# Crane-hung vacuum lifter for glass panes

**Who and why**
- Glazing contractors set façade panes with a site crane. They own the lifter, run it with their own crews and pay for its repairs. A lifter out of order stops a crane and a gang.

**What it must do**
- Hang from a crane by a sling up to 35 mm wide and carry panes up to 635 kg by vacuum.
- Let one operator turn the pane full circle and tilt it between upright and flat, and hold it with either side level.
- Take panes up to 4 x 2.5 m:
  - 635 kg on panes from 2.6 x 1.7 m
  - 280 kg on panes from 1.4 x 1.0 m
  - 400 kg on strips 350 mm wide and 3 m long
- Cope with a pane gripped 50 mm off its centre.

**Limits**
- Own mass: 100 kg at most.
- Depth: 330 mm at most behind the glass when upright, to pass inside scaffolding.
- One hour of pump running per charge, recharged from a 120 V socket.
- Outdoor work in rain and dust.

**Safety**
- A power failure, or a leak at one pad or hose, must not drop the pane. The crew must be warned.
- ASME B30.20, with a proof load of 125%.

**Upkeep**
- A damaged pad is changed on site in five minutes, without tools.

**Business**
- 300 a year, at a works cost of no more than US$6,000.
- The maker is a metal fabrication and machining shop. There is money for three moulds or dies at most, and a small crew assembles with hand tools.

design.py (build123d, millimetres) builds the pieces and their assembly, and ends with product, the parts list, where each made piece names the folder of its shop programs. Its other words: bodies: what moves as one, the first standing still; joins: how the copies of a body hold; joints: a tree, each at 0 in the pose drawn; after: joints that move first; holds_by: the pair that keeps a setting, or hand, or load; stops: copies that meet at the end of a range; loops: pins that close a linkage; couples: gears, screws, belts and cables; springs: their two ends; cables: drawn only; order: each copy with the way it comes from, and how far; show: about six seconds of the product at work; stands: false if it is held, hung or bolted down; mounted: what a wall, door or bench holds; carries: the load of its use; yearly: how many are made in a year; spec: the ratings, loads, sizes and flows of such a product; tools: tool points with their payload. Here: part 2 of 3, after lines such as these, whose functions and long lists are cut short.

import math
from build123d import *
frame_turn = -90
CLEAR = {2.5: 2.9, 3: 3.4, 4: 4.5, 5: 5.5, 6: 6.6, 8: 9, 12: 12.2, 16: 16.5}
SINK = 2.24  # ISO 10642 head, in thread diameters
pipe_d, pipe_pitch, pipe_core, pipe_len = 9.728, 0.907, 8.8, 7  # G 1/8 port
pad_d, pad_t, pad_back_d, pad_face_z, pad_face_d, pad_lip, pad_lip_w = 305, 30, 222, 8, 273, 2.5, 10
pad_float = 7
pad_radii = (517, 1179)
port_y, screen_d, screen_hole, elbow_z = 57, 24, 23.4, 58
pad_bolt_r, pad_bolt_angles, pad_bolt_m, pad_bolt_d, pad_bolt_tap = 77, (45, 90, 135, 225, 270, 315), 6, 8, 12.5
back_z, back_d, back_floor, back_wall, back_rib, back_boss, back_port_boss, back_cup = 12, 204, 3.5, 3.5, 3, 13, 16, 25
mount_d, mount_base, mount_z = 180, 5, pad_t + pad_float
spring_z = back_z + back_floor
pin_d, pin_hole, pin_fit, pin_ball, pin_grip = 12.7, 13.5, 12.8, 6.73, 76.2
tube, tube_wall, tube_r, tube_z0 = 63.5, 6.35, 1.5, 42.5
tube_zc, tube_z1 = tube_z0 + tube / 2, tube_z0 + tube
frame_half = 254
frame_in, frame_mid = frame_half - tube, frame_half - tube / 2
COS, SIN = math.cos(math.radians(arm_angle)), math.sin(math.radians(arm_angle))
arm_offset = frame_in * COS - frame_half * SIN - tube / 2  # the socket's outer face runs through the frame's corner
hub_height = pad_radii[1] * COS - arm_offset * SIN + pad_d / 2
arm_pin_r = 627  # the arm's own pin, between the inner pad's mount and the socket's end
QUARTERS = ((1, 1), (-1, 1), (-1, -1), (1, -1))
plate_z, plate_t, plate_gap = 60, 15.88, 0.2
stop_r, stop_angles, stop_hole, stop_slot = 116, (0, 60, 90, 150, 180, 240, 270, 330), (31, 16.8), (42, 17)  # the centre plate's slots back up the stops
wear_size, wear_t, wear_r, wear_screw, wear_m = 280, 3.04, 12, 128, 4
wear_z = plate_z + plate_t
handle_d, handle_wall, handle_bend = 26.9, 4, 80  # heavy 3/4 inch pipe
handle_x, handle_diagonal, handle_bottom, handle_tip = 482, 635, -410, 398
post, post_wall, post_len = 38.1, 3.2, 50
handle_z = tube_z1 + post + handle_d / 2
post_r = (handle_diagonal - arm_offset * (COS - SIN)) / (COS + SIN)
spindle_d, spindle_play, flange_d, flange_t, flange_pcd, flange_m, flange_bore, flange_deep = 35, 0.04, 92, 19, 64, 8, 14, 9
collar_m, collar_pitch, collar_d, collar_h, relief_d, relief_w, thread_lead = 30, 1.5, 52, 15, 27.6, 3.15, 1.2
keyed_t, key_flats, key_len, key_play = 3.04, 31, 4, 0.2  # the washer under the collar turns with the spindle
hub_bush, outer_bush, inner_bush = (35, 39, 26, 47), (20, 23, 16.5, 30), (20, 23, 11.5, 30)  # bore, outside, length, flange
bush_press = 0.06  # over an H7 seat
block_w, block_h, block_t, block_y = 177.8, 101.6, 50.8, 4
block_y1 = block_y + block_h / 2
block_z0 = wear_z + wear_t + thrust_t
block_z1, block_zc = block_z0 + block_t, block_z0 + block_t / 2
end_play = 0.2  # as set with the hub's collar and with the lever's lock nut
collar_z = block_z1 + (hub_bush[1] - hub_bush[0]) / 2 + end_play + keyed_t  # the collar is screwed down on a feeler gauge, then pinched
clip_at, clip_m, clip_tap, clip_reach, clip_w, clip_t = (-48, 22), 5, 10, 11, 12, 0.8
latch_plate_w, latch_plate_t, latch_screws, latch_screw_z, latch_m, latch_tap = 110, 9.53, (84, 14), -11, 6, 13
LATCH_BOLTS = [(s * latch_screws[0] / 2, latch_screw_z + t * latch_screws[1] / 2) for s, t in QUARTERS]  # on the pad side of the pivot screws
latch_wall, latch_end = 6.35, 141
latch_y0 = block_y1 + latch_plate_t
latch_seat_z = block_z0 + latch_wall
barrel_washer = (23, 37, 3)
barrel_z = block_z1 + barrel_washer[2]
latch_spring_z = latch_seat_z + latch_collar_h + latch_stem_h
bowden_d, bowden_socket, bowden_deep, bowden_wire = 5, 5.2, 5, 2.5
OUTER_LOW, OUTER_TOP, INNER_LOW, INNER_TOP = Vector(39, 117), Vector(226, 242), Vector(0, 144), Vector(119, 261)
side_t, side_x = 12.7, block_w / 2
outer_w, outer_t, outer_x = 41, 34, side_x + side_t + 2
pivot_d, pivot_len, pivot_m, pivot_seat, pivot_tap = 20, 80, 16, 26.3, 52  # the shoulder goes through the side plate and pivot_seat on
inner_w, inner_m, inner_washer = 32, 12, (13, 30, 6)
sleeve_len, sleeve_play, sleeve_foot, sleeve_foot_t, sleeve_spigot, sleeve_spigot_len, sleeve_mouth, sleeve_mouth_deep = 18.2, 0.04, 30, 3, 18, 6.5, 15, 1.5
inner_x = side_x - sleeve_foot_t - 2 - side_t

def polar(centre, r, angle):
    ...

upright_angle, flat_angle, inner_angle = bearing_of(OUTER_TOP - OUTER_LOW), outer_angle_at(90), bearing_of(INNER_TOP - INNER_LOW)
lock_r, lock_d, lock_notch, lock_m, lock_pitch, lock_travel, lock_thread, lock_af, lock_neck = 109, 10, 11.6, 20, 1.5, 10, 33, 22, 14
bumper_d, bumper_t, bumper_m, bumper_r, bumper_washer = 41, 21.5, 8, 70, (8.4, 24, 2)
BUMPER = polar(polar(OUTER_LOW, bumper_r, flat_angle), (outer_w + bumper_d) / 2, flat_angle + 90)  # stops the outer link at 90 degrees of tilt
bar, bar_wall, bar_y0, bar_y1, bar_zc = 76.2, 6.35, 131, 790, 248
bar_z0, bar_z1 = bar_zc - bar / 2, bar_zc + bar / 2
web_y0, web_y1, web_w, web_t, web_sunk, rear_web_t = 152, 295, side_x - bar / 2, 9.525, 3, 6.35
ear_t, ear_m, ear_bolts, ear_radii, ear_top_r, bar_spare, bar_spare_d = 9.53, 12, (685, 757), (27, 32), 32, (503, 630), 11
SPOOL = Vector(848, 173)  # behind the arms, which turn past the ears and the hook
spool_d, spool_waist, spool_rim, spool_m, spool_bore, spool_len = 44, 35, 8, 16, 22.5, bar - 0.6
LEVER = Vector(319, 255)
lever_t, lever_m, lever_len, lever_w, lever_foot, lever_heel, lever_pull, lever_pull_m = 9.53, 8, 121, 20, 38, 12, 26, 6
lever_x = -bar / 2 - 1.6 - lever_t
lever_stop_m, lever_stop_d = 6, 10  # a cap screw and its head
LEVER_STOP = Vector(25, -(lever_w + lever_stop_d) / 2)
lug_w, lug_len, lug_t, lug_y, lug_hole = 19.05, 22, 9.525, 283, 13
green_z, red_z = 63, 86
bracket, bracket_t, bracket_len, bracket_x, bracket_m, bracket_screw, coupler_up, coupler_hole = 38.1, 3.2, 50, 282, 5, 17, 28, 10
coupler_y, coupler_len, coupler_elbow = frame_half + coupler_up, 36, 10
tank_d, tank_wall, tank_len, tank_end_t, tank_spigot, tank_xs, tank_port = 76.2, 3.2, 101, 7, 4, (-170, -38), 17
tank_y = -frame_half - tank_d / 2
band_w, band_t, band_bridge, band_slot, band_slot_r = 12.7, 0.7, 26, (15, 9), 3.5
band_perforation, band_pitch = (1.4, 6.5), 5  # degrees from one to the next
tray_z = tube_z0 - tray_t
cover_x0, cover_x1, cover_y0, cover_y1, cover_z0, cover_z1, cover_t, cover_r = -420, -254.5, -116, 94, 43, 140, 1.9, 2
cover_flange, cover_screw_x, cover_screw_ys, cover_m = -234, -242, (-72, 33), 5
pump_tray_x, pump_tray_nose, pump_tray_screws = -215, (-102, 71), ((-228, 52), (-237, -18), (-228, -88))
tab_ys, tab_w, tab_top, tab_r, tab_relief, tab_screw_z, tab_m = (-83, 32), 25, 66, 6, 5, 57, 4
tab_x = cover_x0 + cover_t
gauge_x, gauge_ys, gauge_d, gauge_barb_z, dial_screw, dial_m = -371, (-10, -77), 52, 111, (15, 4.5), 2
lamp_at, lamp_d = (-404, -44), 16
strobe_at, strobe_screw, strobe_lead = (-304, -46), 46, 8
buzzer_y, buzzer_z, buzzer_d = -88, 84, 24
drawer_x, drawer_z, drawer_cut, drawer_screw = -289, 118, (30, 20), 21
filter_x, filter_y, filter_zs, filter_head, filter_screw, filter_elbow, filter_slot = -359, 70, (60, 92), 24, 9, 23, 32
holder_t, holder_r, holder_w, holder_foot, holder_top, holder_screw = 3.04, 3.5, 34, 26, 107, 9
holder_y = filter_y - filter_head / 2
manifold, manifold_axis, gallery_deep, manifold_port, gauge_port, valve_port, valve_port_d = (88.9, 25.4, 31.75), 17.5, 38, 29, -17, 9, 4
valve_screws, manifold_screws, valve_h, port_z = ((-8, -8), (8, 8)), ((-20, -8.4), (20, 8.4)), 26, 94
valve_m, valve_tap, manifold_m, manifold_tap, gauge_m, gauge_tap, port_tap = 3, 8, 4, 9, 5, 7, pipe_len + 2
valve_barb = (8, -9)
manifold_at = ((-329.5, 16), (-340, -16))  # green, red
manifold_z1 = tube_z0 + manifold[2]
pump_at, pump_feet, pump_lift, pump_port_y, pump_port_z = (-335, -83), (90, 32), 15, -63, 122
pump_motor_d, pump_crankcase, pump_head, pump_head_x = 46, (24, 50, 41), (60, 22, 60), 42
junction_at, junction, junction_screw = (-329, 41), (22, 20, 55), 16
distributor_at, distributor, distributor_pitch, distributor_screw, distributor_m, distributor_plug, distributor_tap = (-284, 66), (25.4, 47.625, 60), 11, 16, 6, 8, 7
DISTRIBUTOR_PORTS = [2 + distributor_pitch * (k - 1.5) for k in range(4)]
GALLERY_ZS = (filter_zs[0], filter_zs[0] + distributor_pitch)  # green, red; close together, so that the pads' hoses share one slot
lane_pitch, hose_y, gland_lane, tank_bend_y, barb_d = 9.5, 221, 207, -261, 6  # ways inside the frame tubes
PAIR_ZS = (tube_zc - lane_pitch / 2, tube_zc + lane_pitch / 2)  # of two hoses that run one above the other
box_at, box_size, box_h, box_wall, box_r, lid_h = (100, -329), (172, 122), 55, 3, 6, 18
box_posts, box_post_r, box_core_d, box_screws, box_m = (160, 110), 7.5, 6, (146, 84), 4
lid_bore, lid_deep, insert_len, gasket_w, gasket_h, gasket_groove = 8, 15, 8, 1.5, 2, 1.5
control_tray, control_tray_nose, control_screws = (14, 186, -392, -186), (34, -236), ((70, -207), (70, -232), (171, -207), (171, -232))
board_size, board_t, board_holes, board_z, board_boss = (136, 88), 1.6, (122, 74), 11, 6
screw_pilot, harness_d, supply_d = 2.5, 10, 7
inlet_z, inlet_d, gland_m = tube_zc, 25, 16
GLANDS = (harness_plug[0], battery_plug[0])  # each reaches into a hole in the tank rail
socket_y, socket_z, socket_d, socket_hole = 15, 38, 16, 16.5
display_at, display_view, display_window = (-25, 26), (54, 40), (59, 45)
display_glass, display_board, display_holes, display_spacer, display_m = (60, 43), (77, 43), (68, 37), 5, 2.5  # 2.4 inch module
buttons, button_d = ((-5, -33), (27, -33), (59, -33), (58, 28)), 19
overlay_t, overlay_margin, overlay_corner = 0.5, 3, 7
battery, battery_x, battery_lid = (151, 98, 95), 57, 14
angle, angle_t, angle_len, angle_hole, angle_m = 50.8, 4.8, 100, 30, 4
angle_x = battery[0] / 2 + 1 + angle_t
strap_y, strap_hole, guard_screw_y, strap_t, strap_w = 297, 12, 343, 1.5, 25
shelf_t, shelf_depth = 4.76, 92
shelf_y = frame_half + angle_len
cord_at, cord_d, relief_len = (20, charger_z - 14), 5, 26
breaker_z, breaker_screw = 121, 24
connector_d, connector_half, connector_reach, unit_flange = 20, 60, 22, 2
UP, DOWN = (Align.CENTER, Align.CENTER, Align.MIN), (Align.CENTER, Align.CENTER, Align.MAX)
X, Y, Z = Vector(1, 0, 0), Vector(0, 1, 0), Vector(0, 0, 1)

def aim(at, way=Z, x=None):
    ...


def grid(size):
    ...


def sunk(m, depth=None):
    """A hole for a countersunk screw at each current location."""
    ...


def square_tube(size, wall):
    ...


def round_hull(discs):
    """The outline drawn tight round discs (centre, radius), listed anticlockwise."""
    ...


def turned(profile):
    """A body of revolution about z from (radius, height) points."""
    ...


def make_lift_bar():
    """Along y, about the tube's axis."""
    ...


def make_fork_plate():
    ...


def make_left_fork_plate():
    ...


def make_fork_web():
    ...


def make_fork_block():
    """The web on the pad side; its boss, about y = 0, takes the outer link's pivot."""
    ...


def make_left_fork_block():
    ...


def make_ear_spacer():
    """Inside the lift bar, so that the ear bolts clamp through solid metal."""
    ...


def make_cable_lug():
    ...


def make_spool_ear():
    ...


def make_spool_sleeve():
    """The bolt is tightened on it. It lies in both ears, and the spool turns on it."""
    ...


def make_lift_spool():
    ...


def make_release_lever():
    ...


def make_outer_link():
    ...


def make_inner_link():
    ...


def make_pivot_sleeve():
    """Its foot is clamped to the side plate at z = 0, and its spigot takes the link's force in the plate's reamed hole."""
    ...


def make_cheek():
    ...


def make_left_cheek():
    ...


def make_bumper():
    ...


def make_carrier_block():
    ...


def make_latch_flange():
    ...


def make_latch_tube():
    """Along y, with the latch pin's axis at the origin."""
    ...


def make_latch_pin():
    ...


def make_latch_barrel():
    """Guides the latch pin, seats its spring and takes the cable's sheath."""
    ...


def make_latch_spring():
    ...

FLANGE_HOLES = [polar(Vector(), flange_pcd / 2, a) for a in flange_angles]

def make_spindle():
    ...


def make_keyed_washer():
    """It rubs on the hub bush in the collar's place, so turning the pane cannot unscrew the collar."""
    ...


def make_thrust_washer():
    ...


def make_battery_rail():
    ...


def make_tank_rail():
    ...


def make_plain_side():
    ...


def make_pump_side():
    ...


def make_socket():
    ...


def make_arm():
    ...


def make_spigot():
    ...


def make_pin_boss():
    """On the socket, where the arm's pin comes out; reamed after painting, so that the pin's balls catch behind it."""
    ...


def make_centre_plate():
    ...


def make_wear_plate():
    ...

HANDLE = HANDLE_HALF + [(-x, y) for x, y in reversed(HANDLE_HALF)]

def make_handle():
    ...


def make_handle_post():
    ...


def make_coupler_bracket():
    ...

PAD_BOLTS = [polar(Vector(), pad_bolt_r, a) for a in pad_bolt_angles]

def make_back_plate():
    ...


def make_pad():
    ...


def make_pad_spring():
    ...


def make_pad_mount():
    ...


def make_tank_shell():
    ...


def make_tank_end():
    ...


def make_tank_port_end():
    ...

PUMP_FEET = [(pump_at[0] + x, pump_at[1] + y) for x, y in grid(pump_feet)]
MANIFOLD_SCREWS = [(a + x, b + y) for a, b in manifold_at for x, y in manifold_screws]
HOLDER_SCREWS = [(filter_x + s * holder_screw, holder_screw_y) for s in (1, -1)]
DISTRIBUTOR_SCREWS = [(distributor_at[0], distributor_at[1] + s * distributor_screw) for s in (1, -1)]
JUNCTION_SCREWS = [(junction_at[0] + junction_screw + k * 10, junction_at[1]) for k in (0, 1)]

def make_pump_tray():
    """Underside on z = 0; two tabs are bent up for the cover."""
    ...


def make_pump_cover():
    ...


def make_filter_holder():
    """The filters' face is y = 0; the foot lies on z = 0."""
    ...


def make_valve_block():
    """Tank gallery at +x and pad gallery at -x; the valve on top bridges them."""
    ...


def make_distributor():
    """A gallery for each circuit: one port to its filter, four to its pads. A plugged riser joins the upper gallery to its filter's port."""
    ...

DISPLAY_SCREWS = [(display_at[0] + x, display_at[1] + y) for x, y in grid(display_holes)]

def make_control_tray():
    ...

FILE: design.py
def box_outline(inset):
    """The line inset from the box's outside, led round the inner side of the lid's four screws."""
    r = box_post_r - box_wall + inset
    with BuildSketch() as outline:
        Rectangle(box_size[0] - 2 * inset, box_size[1] - 2 * inset)
        with GridLocations(*box_size, 2, 2):
            RectangleRounded(box_size[0] - box_posts[0] + 2 * r, box_size[1] - box_posts[1] + 2 * r, r, mode=Mode.SUBTRACT)
    return outline.sketch


def box_half(height):
    with BuildPart() as part:
        with BuildSketch():
            RectangleRounded(*box_size, box_r)
        extrude(amount=height)
    return part.part


def seal_band():
    with BuildSketch() as band:
        add(box_outline((box_wall - gasket_w) / 2))
        add(box_outline((box_wall + gasket_w) / 2), mode=Mode.SUBTRACT)
    return band.sketch


BOX_INLETS = [aim((x, box_size[1] / 2, inlet_z - tube_z0), Y, X) for x in GLANDS]
BOX_SOCKET = aim((box_size[0] / 2, socket_y, socket_z), X, Y)


def make_control_box():
    with BuildPart() as part:
        add(box_half(box_h))
        extrude(Pos(0, 0, box_wall) * box_outline(box_wall), box_h, mode=Mode.SUBTRACT)
        with GridLocations(*box_posts, 2, 2):
            Cylinder(box_core_d / 2, box_h - insert_len - box_wall, align=UP, mode=Mode.SUBTRACT)
        with Locations(*[(x, y, box_h) for x, y in grid(box_posts)]):
            Hole(box_m / 2, insert_len)
        with GridLocations(*board_holes, 2, 2):
            Cylinder(board_boss / 2, board_z, align=UP)
        with Locations(*[(x, y, board_z) for x, y in grid(board_holes)]):
            Hole(screw_pilot / 2, board_z - 2)
        with GridLocations(*box_screws, 2, 2):
            Hole(CLEAR[box_m] / 2, box_wall + 1)
        for place, d in (*[(inlet, gland_m + 0.2) for inlet in BOX_INLETS], (BOX_SOCKET, socket_hole)):
            with Locations(place):
                Hole(d / 2, box_wall + 1)
    return part.part


def make_control_lid():
    with BuildPart() as part:
        add(box_half(lid_h))
        fillet(part.edges().group_by(Axis.Z)[-1], 1)
        extrude(box_outline(box_wall), lid_h - box_wall, mode=Mode.SUBTRACT)
        extrude(seal_band(), gasket_groove, mode=Mode.SUBTRACT)
        with Locations(*[(x, y, lid_h) for x, y in grid(box_posts)]):
            CounterBoreHole(CLEAR[box_m] / 2, lid_bore / 2, lid_deep)
        with Locations(*[(x, y, lid_h) for x, y in DISPLAY_SCREWS]):
            sunk(display_m, box_wall + 1)  # under the overlay
        with BuildSketch(Plane.XY.offset(lid_h)):
            with Locations(display_at):
                RectangleRounded(display_window[0] + 0.4, display_window[1] + 0.4, 2.2)
            with Locations(*buttons):
                Circle((button_d + 0.4) / 2)
        extrude(amount=-box_wall, mode=Mode.SUBTRACT)
    return part.part


def make_lid_gasket():
    """It stands out of its groove, and the lid's screws squeeze it by a quarter."""
    with BuildPart() as part:
        extrude(seal_band(), gasket_h)
    return part.part


def make_display_window():
    """Set in the lid with sealant; the overlay laps its edge."""
    with BuildPart() as part:
        with BuildSketch():
            RectangleRounded(*display_window, 2)
        extrude(amount=box_wall)
    return part.part


def make_overlay():
    with BuildPart() as part:
        with BuildSketch():
            Rectangle(box_size[0] - 2 * overlay_margin, box_size[1] - 2 * overlay_margin)
            with GridLocations(*box_size, 2, 2):
                RectangleRounded(box_size[0] - box_posts[0] + 12, box_size[1] - box_posts[1] + 12, overlay_corner, mode=Mode.SUBTRACT)
            with Locations(display_at):
                RectangleRounded(*display_view, 2, mode=Mode.SUBTRACT)
            with Locations(*buttons):
                Circle((button_d + 0.4) / 2, mode=Mode.SUBTRACT)
        extrude(amount=overlay_t)
    return part.part


def make_control_board():
    with BuildPart() as part:
        with BuildSketch():
            RectangleRounded(*board_size, 3)
            with GridLocations(*board_holes, 2, 2):
                Circle(3.2 / 2, mode=Mode.SUBTRACT)
        extrude(amount=board_t)
    return part.part


# ---------------------------------------------------------------- standard parts
HEX = {4: (7, 2.8), 6: (10, 4), 8: (13, 5.3), 12: (18, 7.5), 16: (24, 10)}  # across flats, head height
LOCK_NUT = {8: (6.8, 9.2), 12: (10.8, 14.4), 16: (14.8, 19.6)}  # hexagon, whole height
WASHER = {4: (4.3, 9, 0.8), 8: (8.4, 16, 1.6), 12: (13, 24, 2.5), 16: (17, 30, 3), 20: (21, 37, 3)}
CAP = {4: (7, 3), 5: (8.5, 4), 6: (10, 5), 8: (13, 6)}  # head, key
PAN = {2.9: (5.5, 2.4), 3: (5.6, 2.4), 4: (8, 3.1), 5: (9.5, 3.7)}
FLAT_KEY = {2.5: 1.5, 4: 2.5, 5: 3, 12: 8}


def hexagon(af, h, z=0):
    with BuildSketch(Plane.XY.offset(z)) as outline:
        RegularPolygon(af / 2, 6, major_radius=False)
    return extrude(outline.sketch, h, mode=Mode.PRIVATE)


def shank(d, length):
    tip = min(0.6, 0.12 * d)
    return turned([(0, 0), (d / 2, 0), (d / 2, tip - length), (d / 2 - tip, -length), (0, -length)])


def bevelled_hexagon(af, h):
    with BuildPart() as part:
        add(hexagon(af, h))
        add(turned([(0, 0), (af / 2, 0), (0.6 * af, 0.07 * af), (0.6 * af, h - 0.07 * af), (af / 2, h), (0, h)]), mode=Mode.INTERSECT)
    return part.part


def hex_bolt(m, length):
    with BuildPart() as part:
        add(bevelled_hexagon(*HEX[m]))
        add(shank(m, length))
    return part.part


def cap_screw(m, length):
    with BuildPart() as part:
        Cylinder(CAP[m][0] / 2, m, align=UP)
        chamfer(part.edges().group_by(Axis.Z)[-1], 0.09 * m)
        add(hexagon(CAP[m][1], m, 0.45 * m), mode=Mode.SUBTRACT)
        add(shank(m, length))
    return part.part


def pan_screw(m, length):
    d, k = PAN[m]
    with BuildPart() as part:
        Cylinder(d / 2, k, align=UP)
        fillet(part.edges().group_by(Axis.Z)[-1], 0.55 * k)
        with Locations(*[Pos(0, 0, k) * Rot(0, 0, a) for a in (0, 90)]):
            Box(0.55 * d, 0.12 * d, 1.2 * k, mode=Mode.SUBTRACT)
        add(shank(m, length))
    return part.part


def flat_screw(m, length, cross=False):
    head = (SINK - 1) * m / 2
    with BuildPart() as part:
        Cone(m / 2, SINK * m / 2, head, align=DOWN)
        add(shank(m, length))
        if cross:
            with Locations(Rot(0, 0, 0), Rot(0, 0, 90)):
                Box(1.1 * m, 0.24 * m, head / 2, align=DOWN, mode=Mode.SUBTRACT)
        else:
            add(hexagon(FLAT_KEY[m], -0.45 * m), mode=Mode.SUBTRACT)
    return part.part


def set_screw(m, length):
    with BuildPart() as part:
        add(shank(m, length))
        add(hexagon(m / 2, -0.39 * m), mode=Mode.SUBTRACT)
    return part.part


def shoulder_screw(d, length, m, thread, neck, head, k, key):
    """ISO 7379; the shoulder's end seats on z = 0."""
    with BuildPart() as part:
        with Locations((0, 0, length)):
            Cylinder(head / 2, k, align=UP)
        chamfer(part.edges().group_by(Axis.Z)[-1], 0.04 * head)
        add(hexagon(key, -0.6 * k, length + k), mode=Mode.SUBTRACT)
        Cylinder((d - 0.03) / 2, length, align=UP)
        Cylinder(0.4 * m, neck, align=DOWN)
        with Locations((0, 0, -neck)):
            add(shank(m, thread - neck))
    return part.part


def lock_nut(m):
    af, (h, whole) = HEX[m][0], LOCK_NUT[m]
    with BuildPart() as part:
        add(bevelled_hexagon(af, h))
        with Locations((0, 0, h)):
            Cone(0.47 * af, 0.4 * af, whole - h, align=UP)
        Hole(m / 2)
    return part.part


def thin_nut(m, af, h):
    with BuildPart() as part:
        add(bevelled_hexagon(af, h))
        Hole(m / 2)
    return part.part


def ring(bore, d, h):
    with BuildPart() as part:
        Cylinder(d / 2, h, align=UP)
        Hole(bore / 2)
    return part.part


def flanged_bush(bore, d, length, flange):
    """The flange seats on z = 0."""
    wall, r = (d - bore) / 2, (d + bush_press) / 2
    return turned([(bore / 2, wall - length), (r - 0.3, wall - length), (r, wall - length + 0.6), (r, 0), (flange / 2, 0), (flange / 2, wall), (bore / 2 + 0.5, wall), (bore / 2, wall - 0.5)])


def tube_plug(size, wall, deep):
    with BuildPart() as part:
        with BuildSketch():
            RectangleRounded(size, size, 4)
        extrude(amount=4)
        fillet(part.edges().group_by(Axis.Z)[-1], 2)
        extrude(square_tube(size - 2 * wall - 3, 2), -deep)
        for k in (1, 2, 3):
            extrude(Pos(0, 0, -deep * k / 3.5) * square_tube(size - 2 * wall + 0.08, 3), 1)
    return part.part


def barb(at, way, length, d=barb_d, hollow=True):
    """A hose tail on the part being built."""
    tail = turned([(0, 0), (d / 2, 0), (d / 2, length - 6), (d / 2 + 0.4, length - 6), (d / 2 - 0.3, length), (0, length)])
    add(aim(at, way) * tail)
    if hollow:
        add(aim(at, way) * Solid.make_cylinder(d / 3, length), mode=Mode.SUBTRACT)


# ---------------------------------------------------------------- bought units
def make_collar():
    with BuildPart() as part:
        add(ring(collar_m, collar_d, collar_h))
        chamfer(part.edges().filter_by(GeomType.CIRCLE).group_by(SortBy.RADIUS)[-1], 0.8)
        with Locations((0, collar_d / 2), (0, -collar_m / 2)):
            Box(1.6, 8, 3 * collar_h, mode=Mode.SUBTRACT)
        with Locations((0, collar_m / 2)):
            Box(1.6, 16, 3 * collar_h, mode=Mode.SUBTRACT)
        with Locations(aim((6, collar_screw_y, collar_h / 2), X)):
            Cylinder(4.5, 20, align=UP, mode=Mode.SUBTRACT)
            Hole(5 / 2, 30)
    return part.part


collar_screw_y = (collar_m + collar_d) / 4


def make_lock_body():
    with BuildPart() as part:
        add(shank(lock_m, lock_thread))
        add(bevelled_hexagon(lock_af, 10))
        Cylinder(lock_m / 2, lock_neck, align=UP)
        Hole(lock_d / 2 + 0.03)
    return part.part


def make_lock_pin():
    with BuildPart() as part:
        with Locations((0, 0, lock_neck)):
            add(shank(lock_d, lock_neck + lock_thread + lock_travel))
            Cylinder(9, 23, align=UP)
        with Locations(aim((0, 0, 2 * lock_neck), X)):
            Cylinder(3.2, 54)
    return part.part


def make_lever_knob():
    with BuildPart() as part:
        with BuildSketch(Plane.XZ):
            with BuildLine():
                egg = Spline((6, 0), (13, 20), (0, 35), tangents=((0.6, 1), (-1, 0)))
                Polyline(egg @ 1, (0, 0), egg @ 0)
            make_face()
        revolve(axis=Axis.Z)
        add(shank(lever_m, lever_t - 0.5))
    return part.part


def make_cable_anchor():
    """The wire runs along y through the cross hole, and the screw on top pinches it."""
    with BuildPart() as part:
        add(shank(lever_pull_m, 8))
        add(bevelled_hexagon(10, 6))
        with Locations((0, 0, 6)):
            add(bevelled_hexagon(*HEX[4]))
        with Locations(aim((0, 0, bar / 2 + lug_hole + lever_x), Y)):
            Hole(1)
    return part.part


def p_clip(d, reach, m):
    """The screw is at the origin; what the clip holds runs along y, reach away."""
    r = d / 2 + clip_t
    with BuildPart() as part:
        with BuildSketch(Plane.XZ):
            with Locations((reach, r)):
                Circle(r)
            with Locations((-6, 0)):
                Rectangle(reach + 6, 2 * clip_t, align=Align.MIN)
            with Locations((reach, r)):
                Circle(d / 2, mode=Mode.SUBTRACT)
        extrude(amount=clip_w / 2, both=True)
        Hole(CLEAR[m] / 2)
    return part.part


def make_handle_cap():
    with BuildPart() as part:
        with Locations((0, 0, 2)):
            Cylinder(handle_d / 2 + 1.3, 26, align=DOWN)
        fillet(part.edges().group_by(Axis.Z)[-1], 2.5)
        Cylinder(handle_d / 2 - 0.3, 26, align=DOWN, mode=Mode.SUBTRACT)
    return part.part


def make_mount_pin():
    with BuildPart() as part:
        add(shank(pin_d, pin_grip + 11))
        Cylinder(8.5, 3, align=UP)
        Cylinder(5.02, 15, align=UP)
        with Locations(*[(s * (pin_ball - 2.2), 0, -pin_grip - 1.2) for s in (1, -1)]):
            Sphere(2.2)
    return part.part


def make_mount_knob():
    with BuildPart() as part:
        with Locations((0, 0, 3)):
            Cylinder(9, 18, align=UP)
        with BuildSketch(Plane.XY.offset(21)) as star:
            Circle(16)
            with PolarLocations(18.5, 5):
                Circle(6.5, mode=Mode.SUBTRACT)
            fillet(star.vertices(), 2.5)
        extrude(amount=10)
        with Locations((0, 0, 31)):
            Cylinder(4.5, 2, align=UP)
        Hole(5, 15)
    return part.part


def make_pad_screen():
    with BuildPart() as part:
        add(ring(screen_d - 5, screen_d, back_z - pad_face_z - 0.5))
        with BuildSketch(Plane.XY.offset(0.5)):
            Circle(screen_d / 2 - 2)
            with HexLocations(1.7, 4, 4):
                Rectangle(1.2, 1.2, mode=Mode.SUBTRACT)
        extrude(amount=0.4)
    return part.part


def hose_elbow(height, reach):
    """G 1/8 swivel elbow; its tail points along x."""
    with BuildPart() as part:
        add(shank(pipe_d, pipe_len))
        add(hexagon(12, 3))
        Cylinder(5.5, height + 5, align=UP)
        fillet(part.edges().group_by(Axis.Z)[-1], 2)
        barb((0, 0, height), X, reach)
        with Locations((0, 0, height + 2.5)):
            Cylinder(2.5, height + pipe_len + 2.5, align=DOWN, mode=Mode.SUBTRACT)
    return part.part


def hose_tail(m, thread, af, length, d):
    with BuildPart() as part:
        add(shank(m, thread))
        add(hexagon(af, 4))
        barb((0, 0, 4), Z, length - 4, d)
        Hole(d / 3)
    return part.part


def make_coupler_socket():
    with BuildPart() as part:
        add(shank(pipe_d, bracket_t + pipe_len))
        add(bevelled_hexagon(17, 9))
        add(turned([(0, 9), (8, 9), (8, 14), (9.5, 15), (9.5, 22), (9, 23), (9, 27), (9.5, 28), (9.5, coupler_len - 1), (8.5, coupler_len), (0, coupler_len)]))
        Hole(2.5)
        with Locations((0, 0, coupler_len)):
            Hole(4, 16)
    return part.part


def make_coupler_plug():
    with BuildPart() as part:
        add(shank(7.9, 15))
        add(bevelled_hexagon(14, 9))
        with Locations((0, 0, 9)):
            Sphere(5.5)
        barb((0, 0, 9), X + Z, 20)
        Hole(2, 15)
    return part.part


def make_coupler_elbow():
    """Female thread at z = 0; the tail leans 45 degrees toward x."""
    with BuildPart() as part:
        add(hexagon(14, coupler_elbow))
        with Locations((0, 0, coupler_elbow)):
            Sphere(6)
        barb((0, 0, coupler_elbow), X + Z, 20)
        Hole(pipe_d / 2, pipe_len + 1)
        Hole(2.2, coupler_elbow + 1)
    return part.part


def make_band_clamp():
    """Round a tank about z and round the bridge between two slots in the rail, which lies toward y."""
    r, back = tank_d / 2, tank_d / 2 + tube_wall
    corners = [Vector(s * band_bridge / 2, back) for s in (1, -1)]
    with BuildPart() as part:
        extrude(round_hull([(Vector(), r + band_t), *[(c, 0.3 + band_t) for c in corners]]), band_w / 2, both=True)
        with Locations(Rot(0, 0, -20) * Pos(r + 4.7, 0)):
            Box(9, 18, band_w)
            with Locations(aim((0, -9, 0), -Y)):
                Cylinder(4, 6, align=UP)
                with Locations((0, 0, 6)):
                    Box(1.2, 8, 3, mode=Mode.SUBTRACT)
        extrude(round_hull([(Vector(), r), *[(c, 0.3) for c in corners]]), band_w, both=True, mode=Mode.SUBTRACT)
        with PolarLocations(r, 24, -50, -24 * band_pitch):
            Box(4 * band_t, *band_perforation, mode=Mode.SUBTRACT)
    return part.part


PUMP_PORTS = [x + reach - pump_at[0] for x, _ in manifold_at for reach in (manifold_port, valve_barb[0])]  # intake and exhaust of each head


def make_pump():
    """The motor lies between two crankcases. Each drives a 52 diaphragm through 6.5 at 3400 rpm; the heads' ports are led to one block."""
    axis, face, ports = pump_crankcase[2] / 2, pump_crankcase[1] / 2, Vector(0, pump_port_y - pump_at[1], pump_port_z - tube_z0 - pump_lift)
    top = axis + pump_motor_d / 2
    with BuildPart() as part:
        with Locations(aim((0, 0, axis), X)):
            Cylinder(pump_motor_d / 2, pump_feet[0] - pump_crankcase[0])
        with GridLocations(pump_feet[0], 1, 2, 1):
            Box(*pump_crankcase, align=UP)
        for y, t, inset in ((0, 9, 0), (9, 3, 1), (12, pump_head[1] - 12, 0)):  # diaphragm housing, valve plate, cover
            with BuildSketch(Plane.XZ.offset(-face - y)):
                with Locations(*[(s * pump_head_x, axis) for s in SIDES]):
                    RectangleRounded(pump_head[0] - 2 * inset, pump_head[2] - 2 * inset, 8)
            extrude(amount=-t)
        with Locations((0, face - 4, top - 1)):
            Box(2 * pump_head_x - 28, 42, 6, align=UP)
        with Locations((sum(PUMP_PORTS) / 4, ports.Y - 7, top - 1)):
            Box(42, 14, ports.Z + 6 - top, align=UP)
        for x in PUMP_PORTS:
            barb(ports + X * x, Y, 12)
        with Locations(*[aim((x, y, 0), -Z) for x, y in grid(pump_feet)]):
            Hole(4 / 2, 12)
    return part.part


def make_pump_mount():
    with BuildPart() as part:
        Cylinder(7.5, pump_lift, align=UP)
        Hole(4 / 2, 4)
        with Locations(aim((0, 0, pump_lift), -Z)):
            add(shank(4, 10))
    return part.part


def make_valve():
    """At rest the pads are open to the tank and the pump's exhaust to the vent; powered, the exhaust blows into the pads and the pump draws through the vent."""
    with BuildPart() as part:
        Box(25, 24, 8, align=UP)
        with Locations((0, 0, 8)):
            Box(25, 9.5, valve_h - 8, align=UP)
        barb((*valve_barb, 8), Z, 12)  # from the pump's exhaust
        with Locations(aim((0, 4.75, port_z - manifold_z1), Y)):  # vent, with a sintered filter
            Cone(4, 3, 9, align=UP)
        with Locations(*valve_screws):
            Hole(CLEAR[3] / 2, 8)
        with GridLocations(2 * valve_port, 1, 2, 1):
            Hole(valve_port_d / 2, 7)
        with Locations(aim((0, 0, 4.5), X)):
            Hole(valve_port_d / 2 - 0.2, valve_port)
    return part.part


def make_check_valve():
    with BuildPart() as part:
        add(hose_tail(pipe_d, pipe_len, 14, 22, barb_d))
        add(hexagon(14, 10))
        Hole(barb_d / 3)
    return part.part


def make_sensor():
    with BuildPart() as part:
        add(shank(pipe_d, pipe_len))
        add(hexagon(13, 6))
        Cylinder(6.5, 24, align=UP)
    return part.part


def make_filter_head():
    """The bowl points along y; air from the pads comes in along -x and leaves toward -y."""
    with BuildPart() as part:
        Box(30, filter_head, 30)
        fillet(part.edges().filter_by(Axis.Y), 4)
        with Locations((-filter_elbow + 1.5, 0)):
            Box(13, 10, 10)
        barb((-filter_elbow, -5, 0), -Y, 13)
        barb((15, 0, 0), X, 14)
        with Locations(*[aim((s * filter_screw, -filter_head / 2, 0), -Y) for s in (1, -1)]):
            Hole(4 / 2, 8)
    return part.part


def make_filter_bowl():
    return turned([(11.5, 0), (13.5, 0), (13.5, 38), (10, 42), (7.5, 43), (7.5, 48), (3, 48), (3, 41), (9, 40), (11.5, 37)])


def make_filter_element():
    return turned([(3, 0), (7, 0), (7, 14), (4, 14), (4, 20), (8, 20), (8, 22), (0, 22), (0, 13), (3, 13)])


def make_filter_drain():
    with BuildPart() as part:
        with BuildSketch():
            Circle(9)
            with PolarLocations(9.6, 10):
                Circle(1.4, mode=Mode.SUBTRACT)
        extrude(amount=7)
        barb((0, 0, 7), Z, 10)
    return part.part


def make_gauge_case():
    r = gauge_d / 2
    with BuildPart() as part:
        add(turned([(0, -26), (r - 1, -26), (r, -25), (r, 0), (r + 3, 0), (r + 3, 2), (r, 6), (r - 2.5, 6), (r - 2.5, 4), (r - 3.5, 4), (r - 3.5, -2), (0, -2)]))
        with Locations((0, 0, -26)):
            Cylinder(4, 6, align=DOWN)
        barb((0, 0, gauge_barb_z - cover_z1), X, 16, 3)
        with Locations((0, 0, -2)):
            Cylinder(1, 3.5, align=UP)
        with Locations(*[(dial_screw[0], s * dial_screw[1], -2) for s in (1, -1)]):
            Hole(dial_m / 2, 4)
    return part.part


def make_gauge_dial():
    with BuildPart() as part:
        Cylinder(gauge_d / 2 - 3.5, 1, align=UP)
        with BuildSketch(Plane.XY.offset(1)):
            with PolarLocations(19.5, 31, -135, 270, endpoint=True):
                Rectangle(2.5, 0.5)
            with PolarLocations(18.5, 7, -135, 270, endpoint=True):
                Rectangle(4.5, 0.8)
        extrude(amount=-0.4, mode=Mode.SUBTRACT)
        Hole(1.5)
        with Locations(*[(-dial_screw[0], s * dial_screw[1]) for s in (1, -1)]):
            Hole(dial_m / 2 + 0.1)
    return part.part


def make_dial_screw():
    with BuildPart() as part:
        Cylinder(1.7, 1.2, align=UP)
        fillet(part.edges().group_by(Axis.Z)[-1], 0.8)
        with Locations(*[Pos(0, 0, 1.2) * Rot(0, 0, a) for a in (0, 90)]):
            Box(1.7, 0.4, 1.2, mode=Mode.SUBTRACT)
        add(shank(dial_m, 4))
    return part.part


def make_gauge_pointer():
    with BuildPart() as part:
        Cylinder(2.5, 2.5, align=UP)
        with BuildSketch(Plane.XY.offset(1.5)):
            Polygon((-10, -1.3), (20, -0.3), (20, 0.3), (-10, 1.3), align=None)
        extrude(amount=0.6)
        Hole(1)
    return part.part


def make_gauge_window():
    with BuildPart() as part:
        Cylinder(gauge_d / 2 - 2.5, 1.5, align=UP)
    return part.part


def panel_part(head, high, barrel, deep, edge):
    """A round panel unit; its head seats on z = 0."""
    with BuildPart() as part:
        Cylinder(head / 2, high, align=UP)
        fillet(part.edges().group_by(Axis.Z)[-1], edge)
        Cylinder(barrel / 2, deep, align=DOWN)
    return part.part


def make_buzzer():
    with BuildPart() as part:
        add(panel_part(30, 6, buzzer_d, 19, 2))
        with Locations((0, 0, 6)):
            Hole(3, 4)
    return part.part


def make_button():
    with BuildPart() as part:
        add(panel_part(22, 2, button_d, 16, 0.8))
        Cylinder(8.5, 30, align=DOWN)
        with Locations((0, 0, 1)):
            add(ring(14.5, 15.3, 2), mode=Mode.SUBTRACT)
        with Locations((-4.75, 0, -30), (4.75, 0, -30)):
            Box(0.5, 2.8, 7, align=DOWN)
    return part.part


def make_radio_socket():
    with BuildPart() as part:
        add(panel_part(20, 3, socket_d, 12, 0.5))
        Cylinder(7.5, 16, align=UP)
        with Locations((0, 0, 7)):
            add(ring(8.4, 12, 10), mode=Mode.SUBTRACT)
    return part.part


def make_strobe_base():
    with BuildPart() as part:
        with BuildSketch():
            RectangleRounded(56, 106, 13)
        extrude(amount=6)
        fillet(part.edges().group_by(Axis.Z)[-1], 2)
        with GridLocations(1, 2 * strobe_screw, 1, 2):
            Hole(CLEAR[4] / 2)
    return part.part


def make_strobe_leds():
    with BuildPart() as part:
        Box(36, 68, 1, align=UP)
        with GridLocations(12, 8.5, 3, 8):
            Box(5, 5, 3, align=UP)
    return part.part


def make_strobe_lens():
    with BuildPart() as part:
        with BuildSketch():
            RectangleRounded(50, 81, 9)
        extrude(amount=9)
        fillet(part.edges().group_by(Axis.Z)[-1], 4)
        Box(40, 71, 6, align=UP, mode=Mode.SUBTRACT)
    return part.part


def make_battery_drawer():
    """Seats on the inside of the wall at z = 0."""
    with BuildPart() as part:
        Box(50, 24, 4, align=DOWN)
        Box(32, 22, 56, align=DOWN)
        with BuildSketch():
            RectangleRounded(drawer_cut[0] - 0.6, drawer_cut[1] - 0.6, 2)
        extrude(amount=cover_t + 1)
        with GridLocations(2 * drawer_screw, 1, 2, 1):
            Hole(3 / 2)
    return part.part


def make_junction():
    with BuildPart() as part:
        Box(*junction, align=UP)
        with Locations((junction_screw + 4, 0)):
            Box(22, 14, 3, align=UP)
        with Locations(*[(x - junction_at[0], 0) for x, _ in JUNCTION_SCREWS]):
            Hole(CLEAR[4] / 2)
    return part.part


def make_display():
    with BuildPart() as part:
        Box(*display_board, 1.6, align=DOWN)
        Box(*display_glass, display_spacer - 0.5, align=UP)
        with GridLocations(*display_holes, 2, 2):
            Hole(CLEAR[display_m] / 2)
    return part.part


def cable_gland(cable_d):
    """Its sealing ring lies on the wall at z = 0; the dome nut has closed its seal on the cable."""
    with BuildPart() as part:
        add(shank(gland_m, 8))
        Cylinder(9.5, 1, align=UP)
        for z, h in ((1, 4.5), (6.5, 8)):
            add(Pos(0, 0, z) * bevelled_hexagon(19, h))
        Cylinder(9, 23, align=UP)
        fillet(part.edges().group_by(Axis.Z)[-1], 3)
        Hole(cable_d / 2)
    return part.part


def snap_bushing(d, panel):
    r, bore, tip = d / 2, d / 2 - 1.5, -panel - 5
    return turned([(bore, 1), (bore + 1, 2), (r + 2.5, 2), (r + 2.5, 0), (r, 0), (r, -panel), (r + 0.5, -panel), (r - 0.5, tip), (bore, tip)])


def make_battery_case():
    with BuildPart() as part:
        Box(*battery[:2], battery[2] - battery_lid, align=UP)
        fillet(part.edges().filter_by(Axis.Z), 2)
    return part.part


terminal_x, terminal_y = battery[0] / 2 - 10, 34

def make_battery_lid():
    with BuildPart() as part:
        Box(*battery[:2], battery_lid, align=UP)
        fillet(part.edges().filter_by(Axis.Z), 2)
        with Locations(*[(-terminal_x, s * terminal_y, battery_lid) for s in (1, -1)]):
            Box(22, 14, 14, mode=Mode.SUBTRACT)
            with Locations((2, 0, -7)):
                Box(10, 6.3, 4, align=UP)  # 6.3 tab
    return part.part


def make_strap():
    """Round the battery, from angle to angle; z is measured from the battery's foot."""
    leg, top, tail = angle - angle_t, battery[2], angle_x - 2 * strap_hole
    inside = [(tail, -angle_t), (angle_x, -angle_t), (angle_x, leg), (battery[0] / 2, top)]
    outside = [(tail, -angle_t - strap_t), (angle_x + strap_t, -angle_t - strap_t), (angle_x + strap_t, leg), (battery[0] / 2 + strap_t, top + strap_t)]
    with BuildPart() as part:
        with BuildSketch(Plane.XZ):
            Polygon(*outside, *[(-x, z) for x, z in reversed(outside)], *[(-x, z) for x, z in inside], *reversed(inside), align=None)
        extrude(amount=strap_w / 2, both=True)
        with Locations(*[(s * (angle_x - strap_hole), 0, -angle_t) for s in (1, -1)]):
            Hole(CLEAR[angle_m] / 2, strap_t)
    return part.part


def flanged_unit(size, screw, edge):
    with BuildPart() as part:
        Box(*size, align=UP)
        fillet(part.edges().filter_by(Axis.X).group_by(Axis.Z)[-1], edge)
        Box(2 * screw + 12, size[1] - 4, unit_flange, align=UP)
        with GridLocations(2 * screw, 1, 2, 1):
            Hole(CLEAR[angle_m] / 2)
    return part.part


def make_cord_relief():
    ribs = [p for k in range(4) for z in [12 + 3.5 * k] for p in ((5 - 0.3 * k, z), (3.2, z), (3.2, z + 1.5), (4.7 - 0.3 * k, z + 1.5))]
    return turned([(cord_d / 2, 0), (6.5, 0), (6.5, 2.5), (5.3, 2.5), *ribs, (3.6, relief_len), (cord_d / 2, relief_len)])


def make_battery_connector():
    """Plug and socket of the battery's disconnect, mated at z = 0."""
    r = connector_d / 2
    half = [(r - 1, 0), (r, 1), (r, 34), (r - 2.5, 42), (r - 4, connector_half), (0, connector_half)]
    return turned([(x, -z) for x, z in half[:0:-1]] + half)


def make_mains_plug():
    """NEMA 1-15; the cord leaves at z = 0."""
    with BuildPart() as part:
        Cone(4, 7, 14, align=UP)
        with BuildSketch(Plane.XY.offset(14)):
            RectangleRounded(24, 16, 4)
        extrude(amount=22)
        with Locations((-6.35, 0, 36), (6.35, 0, 36)):
            Box(1.5, 6.3, 16, align=UP)
    return part.part


# ---------------------------------------------------------------- places
LIFTER = Pos(0, 0, hub_height) * Rot(90, 0, 0)
FRAME = LIFTER * Rot(0, 0, frame_turn)
SIDES = (1, -1)


def side(x, at=Vector(), turn=0):
    """For a side plate or link whose z runs along the lifter's x."""
    return LIFTER * Plane.YZ.offset(x).location * Pos(at) * Rot(0, 0, turn)


def pivot(x, at, s):
    """On the axis through at, on side s, facing outward."""
    return LIFTER * aim((s * x, at.X, at.Y), X * s)


def arm_way(q, along, across, up=0):
    return Vector(q[0] * (along * COS - across * SIN), q[1] * (along * SIN + across * COS), up)


def on_arm(q, r, w, z):
    """r from the hub along arm q and w toward its hose side."""
    return arm_way(q, r, w + arm_offset, z)


def arm_place(q):
    return FRAME * aim(on_arm(q, 0, 0, tube_zc), Z * q[0] * q[1], arm_way(q, 1, 0))


def framed(x, y, z, way=Z, x_dir=None):
    return FRAME * aim((x, y, z), way, x_dir or (X if abs(way.X) < 0.5 else Y))


PADS = [(q, r) for q in QUARTERS for r in pad_radii]
PAD_PLACES = [FRAME * aim(on_arm(q, r, 0, 0), Z, arm_way(q, q[0] * q[1], 0)) for q, r in PADS]
PIN_PLACES = [*[p * aim((0, -pin_grip / 2, tube_zc), -Y, X) for p in PAD_PLACES],
              *[FRAME * aim(on_arm(q, arm_pin_r, -tube / 2, tube_zc), arm_way(q, 0, -1), arm_way(q, 1, 0)) for q in QUARTERS]]  # the pads', then the arms'
ELBOW_WAYS = {pad_radii[0]: (1, 1.4), pad_radii[1]: (-1, 0)}
COUPLERS = [(q, z) for q in QUARTERS for z in (green_z, red_z)]
DISTRIBUTOR = framed(*distributor_at, tube_z0)
TANK_PORT_Z = (tube_zc + tank_port, tube_zc - tank_port)
TANK_TAILS = [Vector(0, tank_bend_y - tank_y, z - port).normalized() for z, port in zip(PAIR_ZS[::-1], TANK_PORT_Z)]  # both elbows are swivelled toward the hole in the rail
TANK_ENDS = [(x + s * (tank_len / 2 - tank_end_t), s) for x, s in zip(tank_xs, SIDES)]
BLOCKS = [framed(x, y, tube_z0) for x, y in manifold_at]
BOX = framed(*box_at, tube_z0)
LID = BOX * Pos(0, 0, box_h)
PANEL = LID * Pos(0, 0, lid_h + overlay_t)
display_z = lid_h - box_wall - display_spacer
GAUGE_LOOPS = (((-372, 42, gauge_barb_z), (-410, 42, gauge_barb_z), (-410, gauge_ys[0], gauge_barb_z)), ((-413, -29, 104), (-413, gauge_ys[1], gauge_barb_z)))  # slack to lift the cover
SHELF = framed(battery_x, shelf_y + shelf_t, tube_z0 + shelf_depth / 2, -Y)
battery_y, battery_z = frame_half + battery[1] / 2, tube_z0 + angle_t
plug_at = Vector(-62, 318, 96)
connector_y, connector_z = shelf_y + shelf_t + unit_flange + clip_t + connector_d / 2, breaker_z + connector_reach
CONNECTOR_CLIP = framed(battery_x + breaker_screw, shelf_y + shelf_t + unit_flange, breaker_z, Y, Z)

if __name__ == "__main__":
    washer = {m: ring(*size) for m, size in WASHER.items()}
    nut = {m: lock_nut(m) for m in LOCK_NUT}
    pivot_screw, pad_screw = shoulder_screw(pivot_d, pivot_len, pivot_m, 22, 4.8, 30, 14, 10), shoulder_screw(pad_bolt_d, mount_base + pad_float, pad_bolt_m, 11, 2.6, 13, 5.5, 4)
    pan3, pan4, pan5, short4 = pan_screw(3, 6), pan_screw(4, 8), pan_screw(5, 10), pan_screw(4, 6)
    flat4, flat5 = flat_screw(4, 12), flat_screw(5, 12)
    ear_x, link_face = bar / 2 + ear_t, outer_x + outer_t
    ears = [Vector(y, bar_zc) for y in ear_bolts]

    def each(piece, places):
        return [place * piece for place in places]

    assembly = Compound(children=[
        side(0, SPOOL) * make_lift_spool(),  # Lift spool-1
        LIFTER * Pos(0, 0, bar_zc) * make_lift_bar(),  # Lift bar-1
        side(side_x) * make_fork_plate(),  # Right fork plate-1
        side(-side_x) * make_left_fork_plate(),  # Left fork plate-1
        *each(make_fork_web(), [LIFTER * Pos(s * (bar + web_w) / 2, (web_y0 + web_y1) / 2, bar_z1 - web_sunk - web_t) for s in SIDES]),  # Fork web
        LIFTER * Pos((bar + web_w) / 2, OUTER_TOP.X, bar_z0) * make_fork_block(),  # Right fork block-1
        LIFTER * Pos(-(bar + web_w) / 2, OUTER_TOP.X, bar_z0) * make_left_fork_block(),  # Left fork block-1
        *each(make_ear_spacer(), [pivot(0, p, 1) for p in ears]),  # Ear spacer
        LIFTER * aim((-bar / 2, lug_y + lug_t, LEVER.Y - lever_pull), -Y, -X) * make_cable_lug(),  # Cable lug-1
        LIFTER * aim((0, bar_y1, bar_zc), Y) * tube_plug(bar, bar_wall, 18),  # Bar plug-1
        *each(make_spool_ear(), [side(bar / 2), side(-ear_x)]),  # Spool ear
        *each(hex_bolt(ear_m, 120), [pivot(ear_x + WASHER[ear_m][2], p, 1) for p in ears]),  # Ear bolt
        *each(washer[ear_m], [pivot(ear_x, p, s) for s in SIDES for p in ears]),  # Ear washer
        *each(nut[ear_m], [pivot(ear_x + WASHER[ear_m][2], p, -1) for p in ears]),  # Ear nut
        side(0, SPOOL) * make_spool_sleeve(),  # Spool sleeve-1
        *each(washer[spool_m], [pivot(ear_x, SPOOL, s) for s in SIDES]),  # Spool washer
        pivot(ear_x + WASHER[spool_m][2], SPOOL, 1) * hex_bolt(spool_m, 130),  # Spool bolt-1
        pivot(ear_x + WASHER[spool_m][2], SPOOL, -1) * nut[spool_m],  # Spool nut-1
        side(lever_x, LEVER) * make_release_lever(),  # Release lever-1
        pivot(-lever_x, LEVER + Vector(lever_len, 0), -1) * make_lever_knob(),  # Lever knob-1
        LIFTER * aim((lever_x, LEVER.X, LEVER.Y - lever_pull), -X, Z) * make_cable_anchor(),  # Cable anchor-1
        pivot(end_play - lever_x, LEVER, -1) * hex_bolt(lever_m, 100),  # Lever bolt-1
        *each(washer[lever_m], [pivot(bar / 2, LEVER, s) for s in SIDES]),  # Lever washer
        pivot(bar / 2 + WASHER[lever_m][2], LEVER, 1) * nut[lever_m],  # Lever nut-1
        pivot(bar / 2, LEVER + LEVER_STOP, -1) * cap_screw(lever_stop_m, 10),  # Lever stop-1
        *each(make_outer_link(), [side(x, OUTER_LOW, upright_angle) for x in (outer_x, -link_face)]),  # Outer link
        *each(flanged_bush(*outer_bush), [pivot(s * t * x, p, t) for s in SIDES for p in (OUTER_LOW, OUTER_TOP) for x, t in ((link_face, s), (outer_x, -s))]),  # Outer bush
        *each(pivot_screw, [pivot(side_x - pivot_seat, p, s) for p in (OUTER_LOW, OUTER_TOP) for s in SIDES]),  # Pivot screw
        *each(washer[pivot_d], [pivot(side_x - pivot_seat + pivot_len - WASHER[pivot_d][2], p, s) for p in (OUTER_LOW, OUTER_TOP) for s in SIDES]),  # Pivot washer
        *each(make_lock_body(), [pivot(link_face, polar(OUTER_LOW, lock_r, upright_angle), s) for s in SIDES]),  # Tilt lock body
        *each(make_lock_pin(), [LIFTER * aim((s * link_face, *tuple(polar(OUTER_LOW, lock_r, upright_angle))[:2]), X * s, Y) for s in SIDES]),  # Tilt lock pin
        *each(make_inner_link(), [side(inner_x, INNER_LOW, inner_angle), side(-inner_x, INNER_LOW, inner_angle) * Rot(180, 0, 0)]),  # Inner link
        *each(flanged_bush(*inner_bush), [pivot(inner_x + side_t, p, s) for s in SIDES for p in (INNER_LOW, INNER_TOP)]),  # Inner bush
        *each(make_pivot_sleeve(), [pivot(-side_x, p, -s) for p in (INNER_LOW, INNER_TOP) for s in SIDES]),  # Pivot sleeve
        *each(flat_screw(inner_m, 55), [pivot(side_x + side_t, p, s) for p in (INNER_LOW, INNER_TOP) for s in SIDES]),  # Link screw
        *each(ring(*inner_washer), [pivot(sleeve_len - side_x, p, -s) for p in (INNER_LOW, INNER_TOP) for s in SIDES]),  # Link washer
        *each(nut[inner_m], [pivot(sleeve_len + inner_washer[2] - side_x, p, -s) for p in (INNER_LOW, INNER_TOP) for s in SIDES]),  # Link nut
        LIFTER * Pos(0, 0, block_zc) * make_carrier_block(),  # Carrier block-1
        side(side_x) * make_cheek(),  # Right cheek-1
        side(-side_x) * make_left_cheek(),  # Left cheek-1
        *each(flanged_bush(*hub_bush), [LIFTER * aim((0, 0, block_z1)), LIFTER * aim((0, 0, block_z0), -Z)]),  # Hub bush
        *each(make_bumper(), [pivot(side_x + side_t, BUMPER, s) for s in SIDES]),  # Bumper
        *each(ring(*bumper_washer), [pivot(side_x + side_t + bumper_t, BUMPER, s) for s in SIDES]),  # Bumper washer
        *each(hex_bolt(bumper_m, 35), [pivot(side_x + side_t + bumper_t + bumper_washer[2], BUMPER, s) for s in SIDES]),  # Bumper bolt
        LIFTER * Pos(*clip_at, block_z1) * p_clip(bowden_d, clip_reach, clip_m),  # Cable clip-1
        LIFTER * Pos(*clip_at, block_z1 + 2 * clip_t) * pan5,  # Clip screw-1
        LIFTER * aim((0, block_y1, block_zc), Y, X) * make_latch_flange(),  # Latch flange-1
        LIFTER * Pos(0, stop_r, block_zc) * make_latch_tube(),  # Latch tube-1
        *each(hex_bolt(latch_m, 20), [LIFTER * aim((x, latch_y0, block_zc + z), Y) for x, z in LATCH_BOLTS]),  # Latch bolt
        LIFTER * aim((0, latch_end, block_zc), Y) * tube_plug(block_t, latch_wall, 11),  # Latch plug-1
        LIFTER * Pos(0, stop_r, latch_seat_z) * make_latch_pin(),  # Latch pin-1
        LIFTER * Pos(0, stop_r, latch_spring_z) * make_latch_spring(),  # Latch spring-1
        LIFTER * Pos(0, stop_r, block_z1) * ring(*barrel_washer),  # Barrel washer-1
        LIFTER * Pos(0, stop_r, barrel_z) * make_latch_barrel(),  # Latch barrel-1
        framed(0, 0, plate_z) * make_centre_plate(),  # Centre plate-1
        framed(0, frame_mid, tube_zc) * make_battery_rail(),  # Battery rail-1
        framed(0, -frame_mid, tube_zc) * make_tank_rail(),  # Tank rail-1
        framed(-frame_mid, 0, tube_zc) * make_pump_side(),  # Pump side-1
        framed(frame_mid, 0, tube_zc) * make_plain_side(),  # Plain side-1
        *each(make_socket(), map(arm_place, QUARTERS)),  # Socket
        *each(make_pin_boss(), [FRAME * aim(on_arm(q, arm_pin_r, tube / 2, tube_zc), arm_way(q, 0, 1)) for q in QUARTERS]),  # Pin boss
        *each(make_handle_post(), [FRAME * aim(on_arm(q, post_r, 0, tube_z1 + post / 2), Z, (q[0], -q[1], 0)) for q in QUARTERS]),  # Handle post
        framed(0, 0, handle_z) * make_handle(),  # Handle-1
        *each(make_handle_cap(), [FRAME * aim((s * HANDLE[0][0], handle_tip, handle_z), (-s, 1, 0)) for s in SIDES]),  # Handle cap
        framed(0, 0, wear_z) * make_wear_plate(),  # Wear plate-1
        *each(flat4, [framed(x, y, wear_z + wear_t) for x, y in grid((2 * wear_screw, 2 * wear_screw))]),  # Wear plate screw
        framed(0, 0, plate_z) * make_spindle(),  # Spindle-1
        *each(cap_screw(flange_m, 25), [FRAME * aim(p + Z * (plate_z - flange_t + flange_deep), -Z) for p in FLANGE_HOLES]),  # Spindle screw
        framed(0, 0, wear_z + wear_t) * make_thrust_washer(),  # Thrust washer-1
        framed(0, 0, collar_z - keyed_t) * make_keyed_washer(),  # Keyed washer-1
        framed(0, 0, collar_z) * make_collar(),  # Collar-1
        framed(6, collar_screw_y, collar_z + collar_h / 2, X) * cap_screw(5, 16),  # Collar screw-1
        *each(make_arm(), map(arm_place, QUARTERS)),  # Arm
        *each(make_spigot(), map(arm_place, QUARTERS)),  # Spigot
        *each(make_pad(), PAD_PLACES),  # Pad
        *each(make_back_plate(), [p * Pos(0, 0, back_z) for p in PAD_PLACES]),  # Back plate
        *each(make_pad_screen(), [p * Pos(0, port_y, pad_face_z + 0.5) for p in PAD_PLACES]),  # Pad screen
        *each(hose_elbow(elbow_z - pad_t, 22), [FRAME * aim(on_arm(q, r, port_y, pad_t), Z, arm_way(q, *ELBOW_WAYS[r])) for q, r in PADS]),  # Pad elbow
        *each(make_pad_spring(), [p * Pos(0, 0, spring_z) for p in PAD_PLACES]),  # Pad spring
        *each(pad_screw, [p * Pos(b + Z * pad_t) for p in PAD_PLACES for b in PAD_BOLTS]),  # Pad screw
        *each(make_pad_mount(), [p * Pos(0, 0, mount_z) for p in PAD_PLACES]),  # Pad mount
        *each(make_mount_pin(), PIN_PLACES),  # Mount pin
        *each(make_mount_knob(), PIN_PLACES),  # Mount pin knob
        *each(make_coupler_bracket(), [framed(i * bracket_x, j * frame_half, (green_z + red_z) / 2, Z * i * j, X * i) for i, j in QUARTERS]),  # Coupler bracket
        *each(pan5, [framed(i * (bracket_x + bracket_screw), j * (frame_half + bracket_t), z, Y * j) for (i, j), z in COUPLERS]),  # Bracket screw
        *each(make_coupler_socket(), [framed(i * (bracket_x + bracket_t), j * coupler_y, z, X * i) for (i, j), z in COUPLERS]),  # Coupler socket
        *each(make_coupler_elbow(), [framed(i * bracket_x, j * coupler_y, z, -X * i, -Y * j) for (i, j), z in COUPLERS]),  # Coupler elbow
        *each(make_coupler_plug(), [framed(i * (bracket_x + bracket_t + coupler_len), j * coupler_y, z, X * i, Y * j) for (i, j), z in COUPLERS]),  # Coupler plug
        *each(make_tank_shell(), [framed(x, tank_y, tube_zc, X) for x in tank_xs]),  # Tank shell
        *each(make_tank_end(), [framed(2 * x - end, tank_y, tube_zc, -X * s) for x, (end, s) in zip(tank_xs, TANK_ENDS)]),  # Tank end
        *each(make_tank_port_end(), [framed(end, tank_y, tube_zc, X * s, Z * s) for end, s in TANK_ENDS]),  # Tank port end
        *each(hose_elbow(15.5, 18), [framed(end + s * tank_end_t, tank_y, z, X * s, tail) for (end, s), z, tail in zip(TANK_ENDS, TANK_PORT_Z, TANK_TAILS)]),  # Tank elbow
        *each(make_band_clamp(), [framed(x, tank_y, tube_zc, -X, Z) for x in tank_xs]),  # Band clamp
        framed(0, 0, tray_z) * make_pump_tray(),  # Pump tray-1
        *each(flat5, [framed(x, y, tray_z, -Z) for x, y in pump_tray_screws]),  # Pump tray screw
        framed(*pump_at, tube_z0 + pump_lift) * make_pump(),  # Vacuum pump-1
        *each(make_pump_mount(), [framed(x, y, tube_z0) for x, y in PUMP_FEET]),  # Pump mount
        *each(flat_screw(4, 8), [framed(x, y, tray_z, -Z) for x, y in PUMP_FEET]),  # Pump screw
        *each(make_valve_block(), BLOCKS),  # Valve block
        *each(flat4, [framed(x, y, tray_z, -Z) for x, y in MANIFOLD_SCREWS]),  # Valve block screw
        *each(make_valve(), [p * Pos(0, 0, manifold[2]) for p in BLOCKS]),  # Valve
        *each(pan_screw(valve_m, 14), [p * Pos(x, y, manifold[2] + 8) for p in BLOCKS for x, y in valve_screws]),  # Valve screw
        *each(make_check_valve(), [p * Pos(manifold_port, 0, manifold[2]) for p in BLOCKS]),  # Check valve
        *each(make_sensor(), [p * Pos(-manifold_port, 0, manifold[2]) for p in BLOCKS]),  # Vacuum sensor
        *each(hose_tail(gauge_m, 4.5, 7, 14, 3), [p * Pos(gauge_port, 0, manifold[2]) for p in BLOCKS]),  # Gauge tail
        *each(hose_tail(pipe_d, pipe_len, 13, 17, barb_d), [p * aim((manifold[0] / 2, 0, manifold_axis), X) for p in BLOCKS]),  # Tank tail
        *each(hose_elbow(8, 18), [p * aim((-manifold[0] / 2, 0, manifold_axis), -X, Y) for p in BLOCKS]),  # Filter elbow
        framed(filter_x, holder_y, tube_z0) * make_filter_holder(),  # Filter holder-1
        *each(washer[4], [framed(x, y, tube_z0 + holder_t) for x, y in HOLDER_SCREWS]),  # Filter holder washer
        *each(pan4, [framed(x, y, tube_z0 + holder_t + WASHER[4][2]) for x, y in HOLDER_SCREWS]),  # Filter holder screw
        *each(make_filter_head(), [framed(filter_x, filter_y, z) for z in filter_zs]),  # Filter head
        *each(make_filter_bowl(), [framed(filter_x, filter_y + filter_head / 2, z, Y) for z in filter_zs]),  # Filter bowl
        *each(make_filter_element(), [framed(filter_x, filter_y + filter_head / 2, z, Y) for z in filter_zs]),  # Filter element
        *each(make_filter_drain(), [framed(filter_x, filter_y + filter_head / 2 + 48, z, Y) for z in filter_zs]),  # Filter drain
        *each(pan4, [framed(filter_x + s * filter_screw, holder_y - holder_t, z, -Y) for z in filter_zs for s in SIDES]),  # Filter screw
        DISTRIBUTOR * make_distributor(),  # Distributor-1
        *each(flat4, [framed(x, y, tray_z, -Z) for x, y in DISTRIBUTOR_SCREWS]),  # Distributor screw
        *each(set_screw(distributor_plug, 6), [*[DISTRIBUTOR * aim((0, -distributor[1] / 2, z - tube_z0), -Y) for z in GALLERY_ZS], framed(distributor_at[0], filter_y, tube_z0 + distributor[2])]),  # Distributor plug
        *each(hose_tail(pipe_d, pipe_len, 13, 17, barb_d), [framed(distributor_at[0] - distributor[0] / 2, filter_y, z, -X) for z in filter_zs]),  # Filter tail
        *each(hose_tail(distributor_m, 5, 8, 14, barb_d), [DISTRIBUTOR * aim((distributor[0] / 2, y, z - tube_z0), X, Z) for z in GALLERY_ZS for y in DISTRIBUTOR_PORTS]),  # Pad tail
        framed(*junction_at, tube_z0) * make_junction(),  # Junction block-1
        *each(washer[4], [framed(x, y, tube_z0 + 3) for x, y in JUNCTION_SCREWS]),  # Junction washer
        *each(pan4, [framed(x, y, tube_z0 + 3 + WASHER[4][2]) for x, y in JUNCTION_SCREWS]),  # Junction screw
        framed(0, 0, 0) * make_pump_cover(),  # Pump cover-1
        *each(pan_screw(cover_m, 8), [framed(cover_screw_x, y, tube_z1 + cover_t) for y in cover_screw_ys]),  # Cover screw
        *each(pan4, [framed(cover_x0, y, tab_screw_z, -X) for y in tab_ys]),  # Tab screw
        *each(make_gauge_case(), [framed(gauge_x, y, cover_z1, Z, -X) for y in gauge_ys]),  # Gauge case
        *each(make_gauge_dial(), [framed(gauge_x, y, cover_z1 - 2) for y in gauge_ys]),  # Gauge dial
        *each(make_dial_screw(), [framed(gauge_x - dial_screw[0], y + s * dial_screw[1], cover_z1 - 1) for y in gauge_ys for s in SIDES]),  # Dial screw
        *each(make_gauge_pointer(), [framed(gauge_x, y, cover_z1 - 1) * Rot(0, 0, 30) for y in gauge_ys]),  # Gauge pointer
        *each(make_gauge_window(), [framed(gauge_x, y, cover_z1 + 4) for y in gauge_ys]),  # Gauge window
        *each(ring(gauge_d, gauge_d + 8, 5), [framed(gauge_x, y, cover_z1 - cover_t, -Z) for y in gauge_ys]),  # Gauge ring
        framed(*lamp_at, cover_z1) * panel_part(19, 6, lamp_d, 26, 4),  # Lift lamp-1
        framed(*lamp_at, cover_z1 - cover_t, -Z, Y) * thin_nut(lamp_d, 19, 3),  # Lamp nut-1
        framed(*strobe_at, cover_z1) * make_strobe_base(),  # Strobe base-1
        framed(*strobe_at, cover_z1 + 6) * make_strobe_leds(),  # Strobe LEDs-1
        framed(*strobe_at, cover_z1 + 6) * make_strobe_lens(),  # Strobe lens-1
        *each(pan_screw(4, 12), [framed(strobe_at[0], strobe_at[1] + s * strobe_screw, cover_z1 + 6) for s in SIDES]),  # Strobe screw
        *each(thin_nut(4, 7, 3.2), [framed(strobe_at[0], strobe_at[1] + s * strobe_screw, cover_z1 - cover_t, -Z) for s in SIDES]),  # Strobe nut
        framed(cover_x0, buzzer_y, buzzer_z, -X) * make_buzzer(),  # Buzzer-1
        framed(tab_x, buzzer_y, buzzer_z, X) * ring(buzzer_d, buzzer_d + 6, 4),  # Buzzer ring-1
        framed(drawer_x, cover_y1 - cover_t, drawer_z, Y) * make_battery_drawer(),  # Buzzer battery-1
        *each(pan3, [framed(drawer_x + s * drawer_screw, cover_y1, drawer_z, Y) for s in SIDES]),  # Drawer screw
        framed(0, 0, tray_z) * make_control_tray(),  # Control tray-1
        *each(flat5, [framed(x, y, tray_z, -Z) for x, y in control_screws]),  # Control tray screw
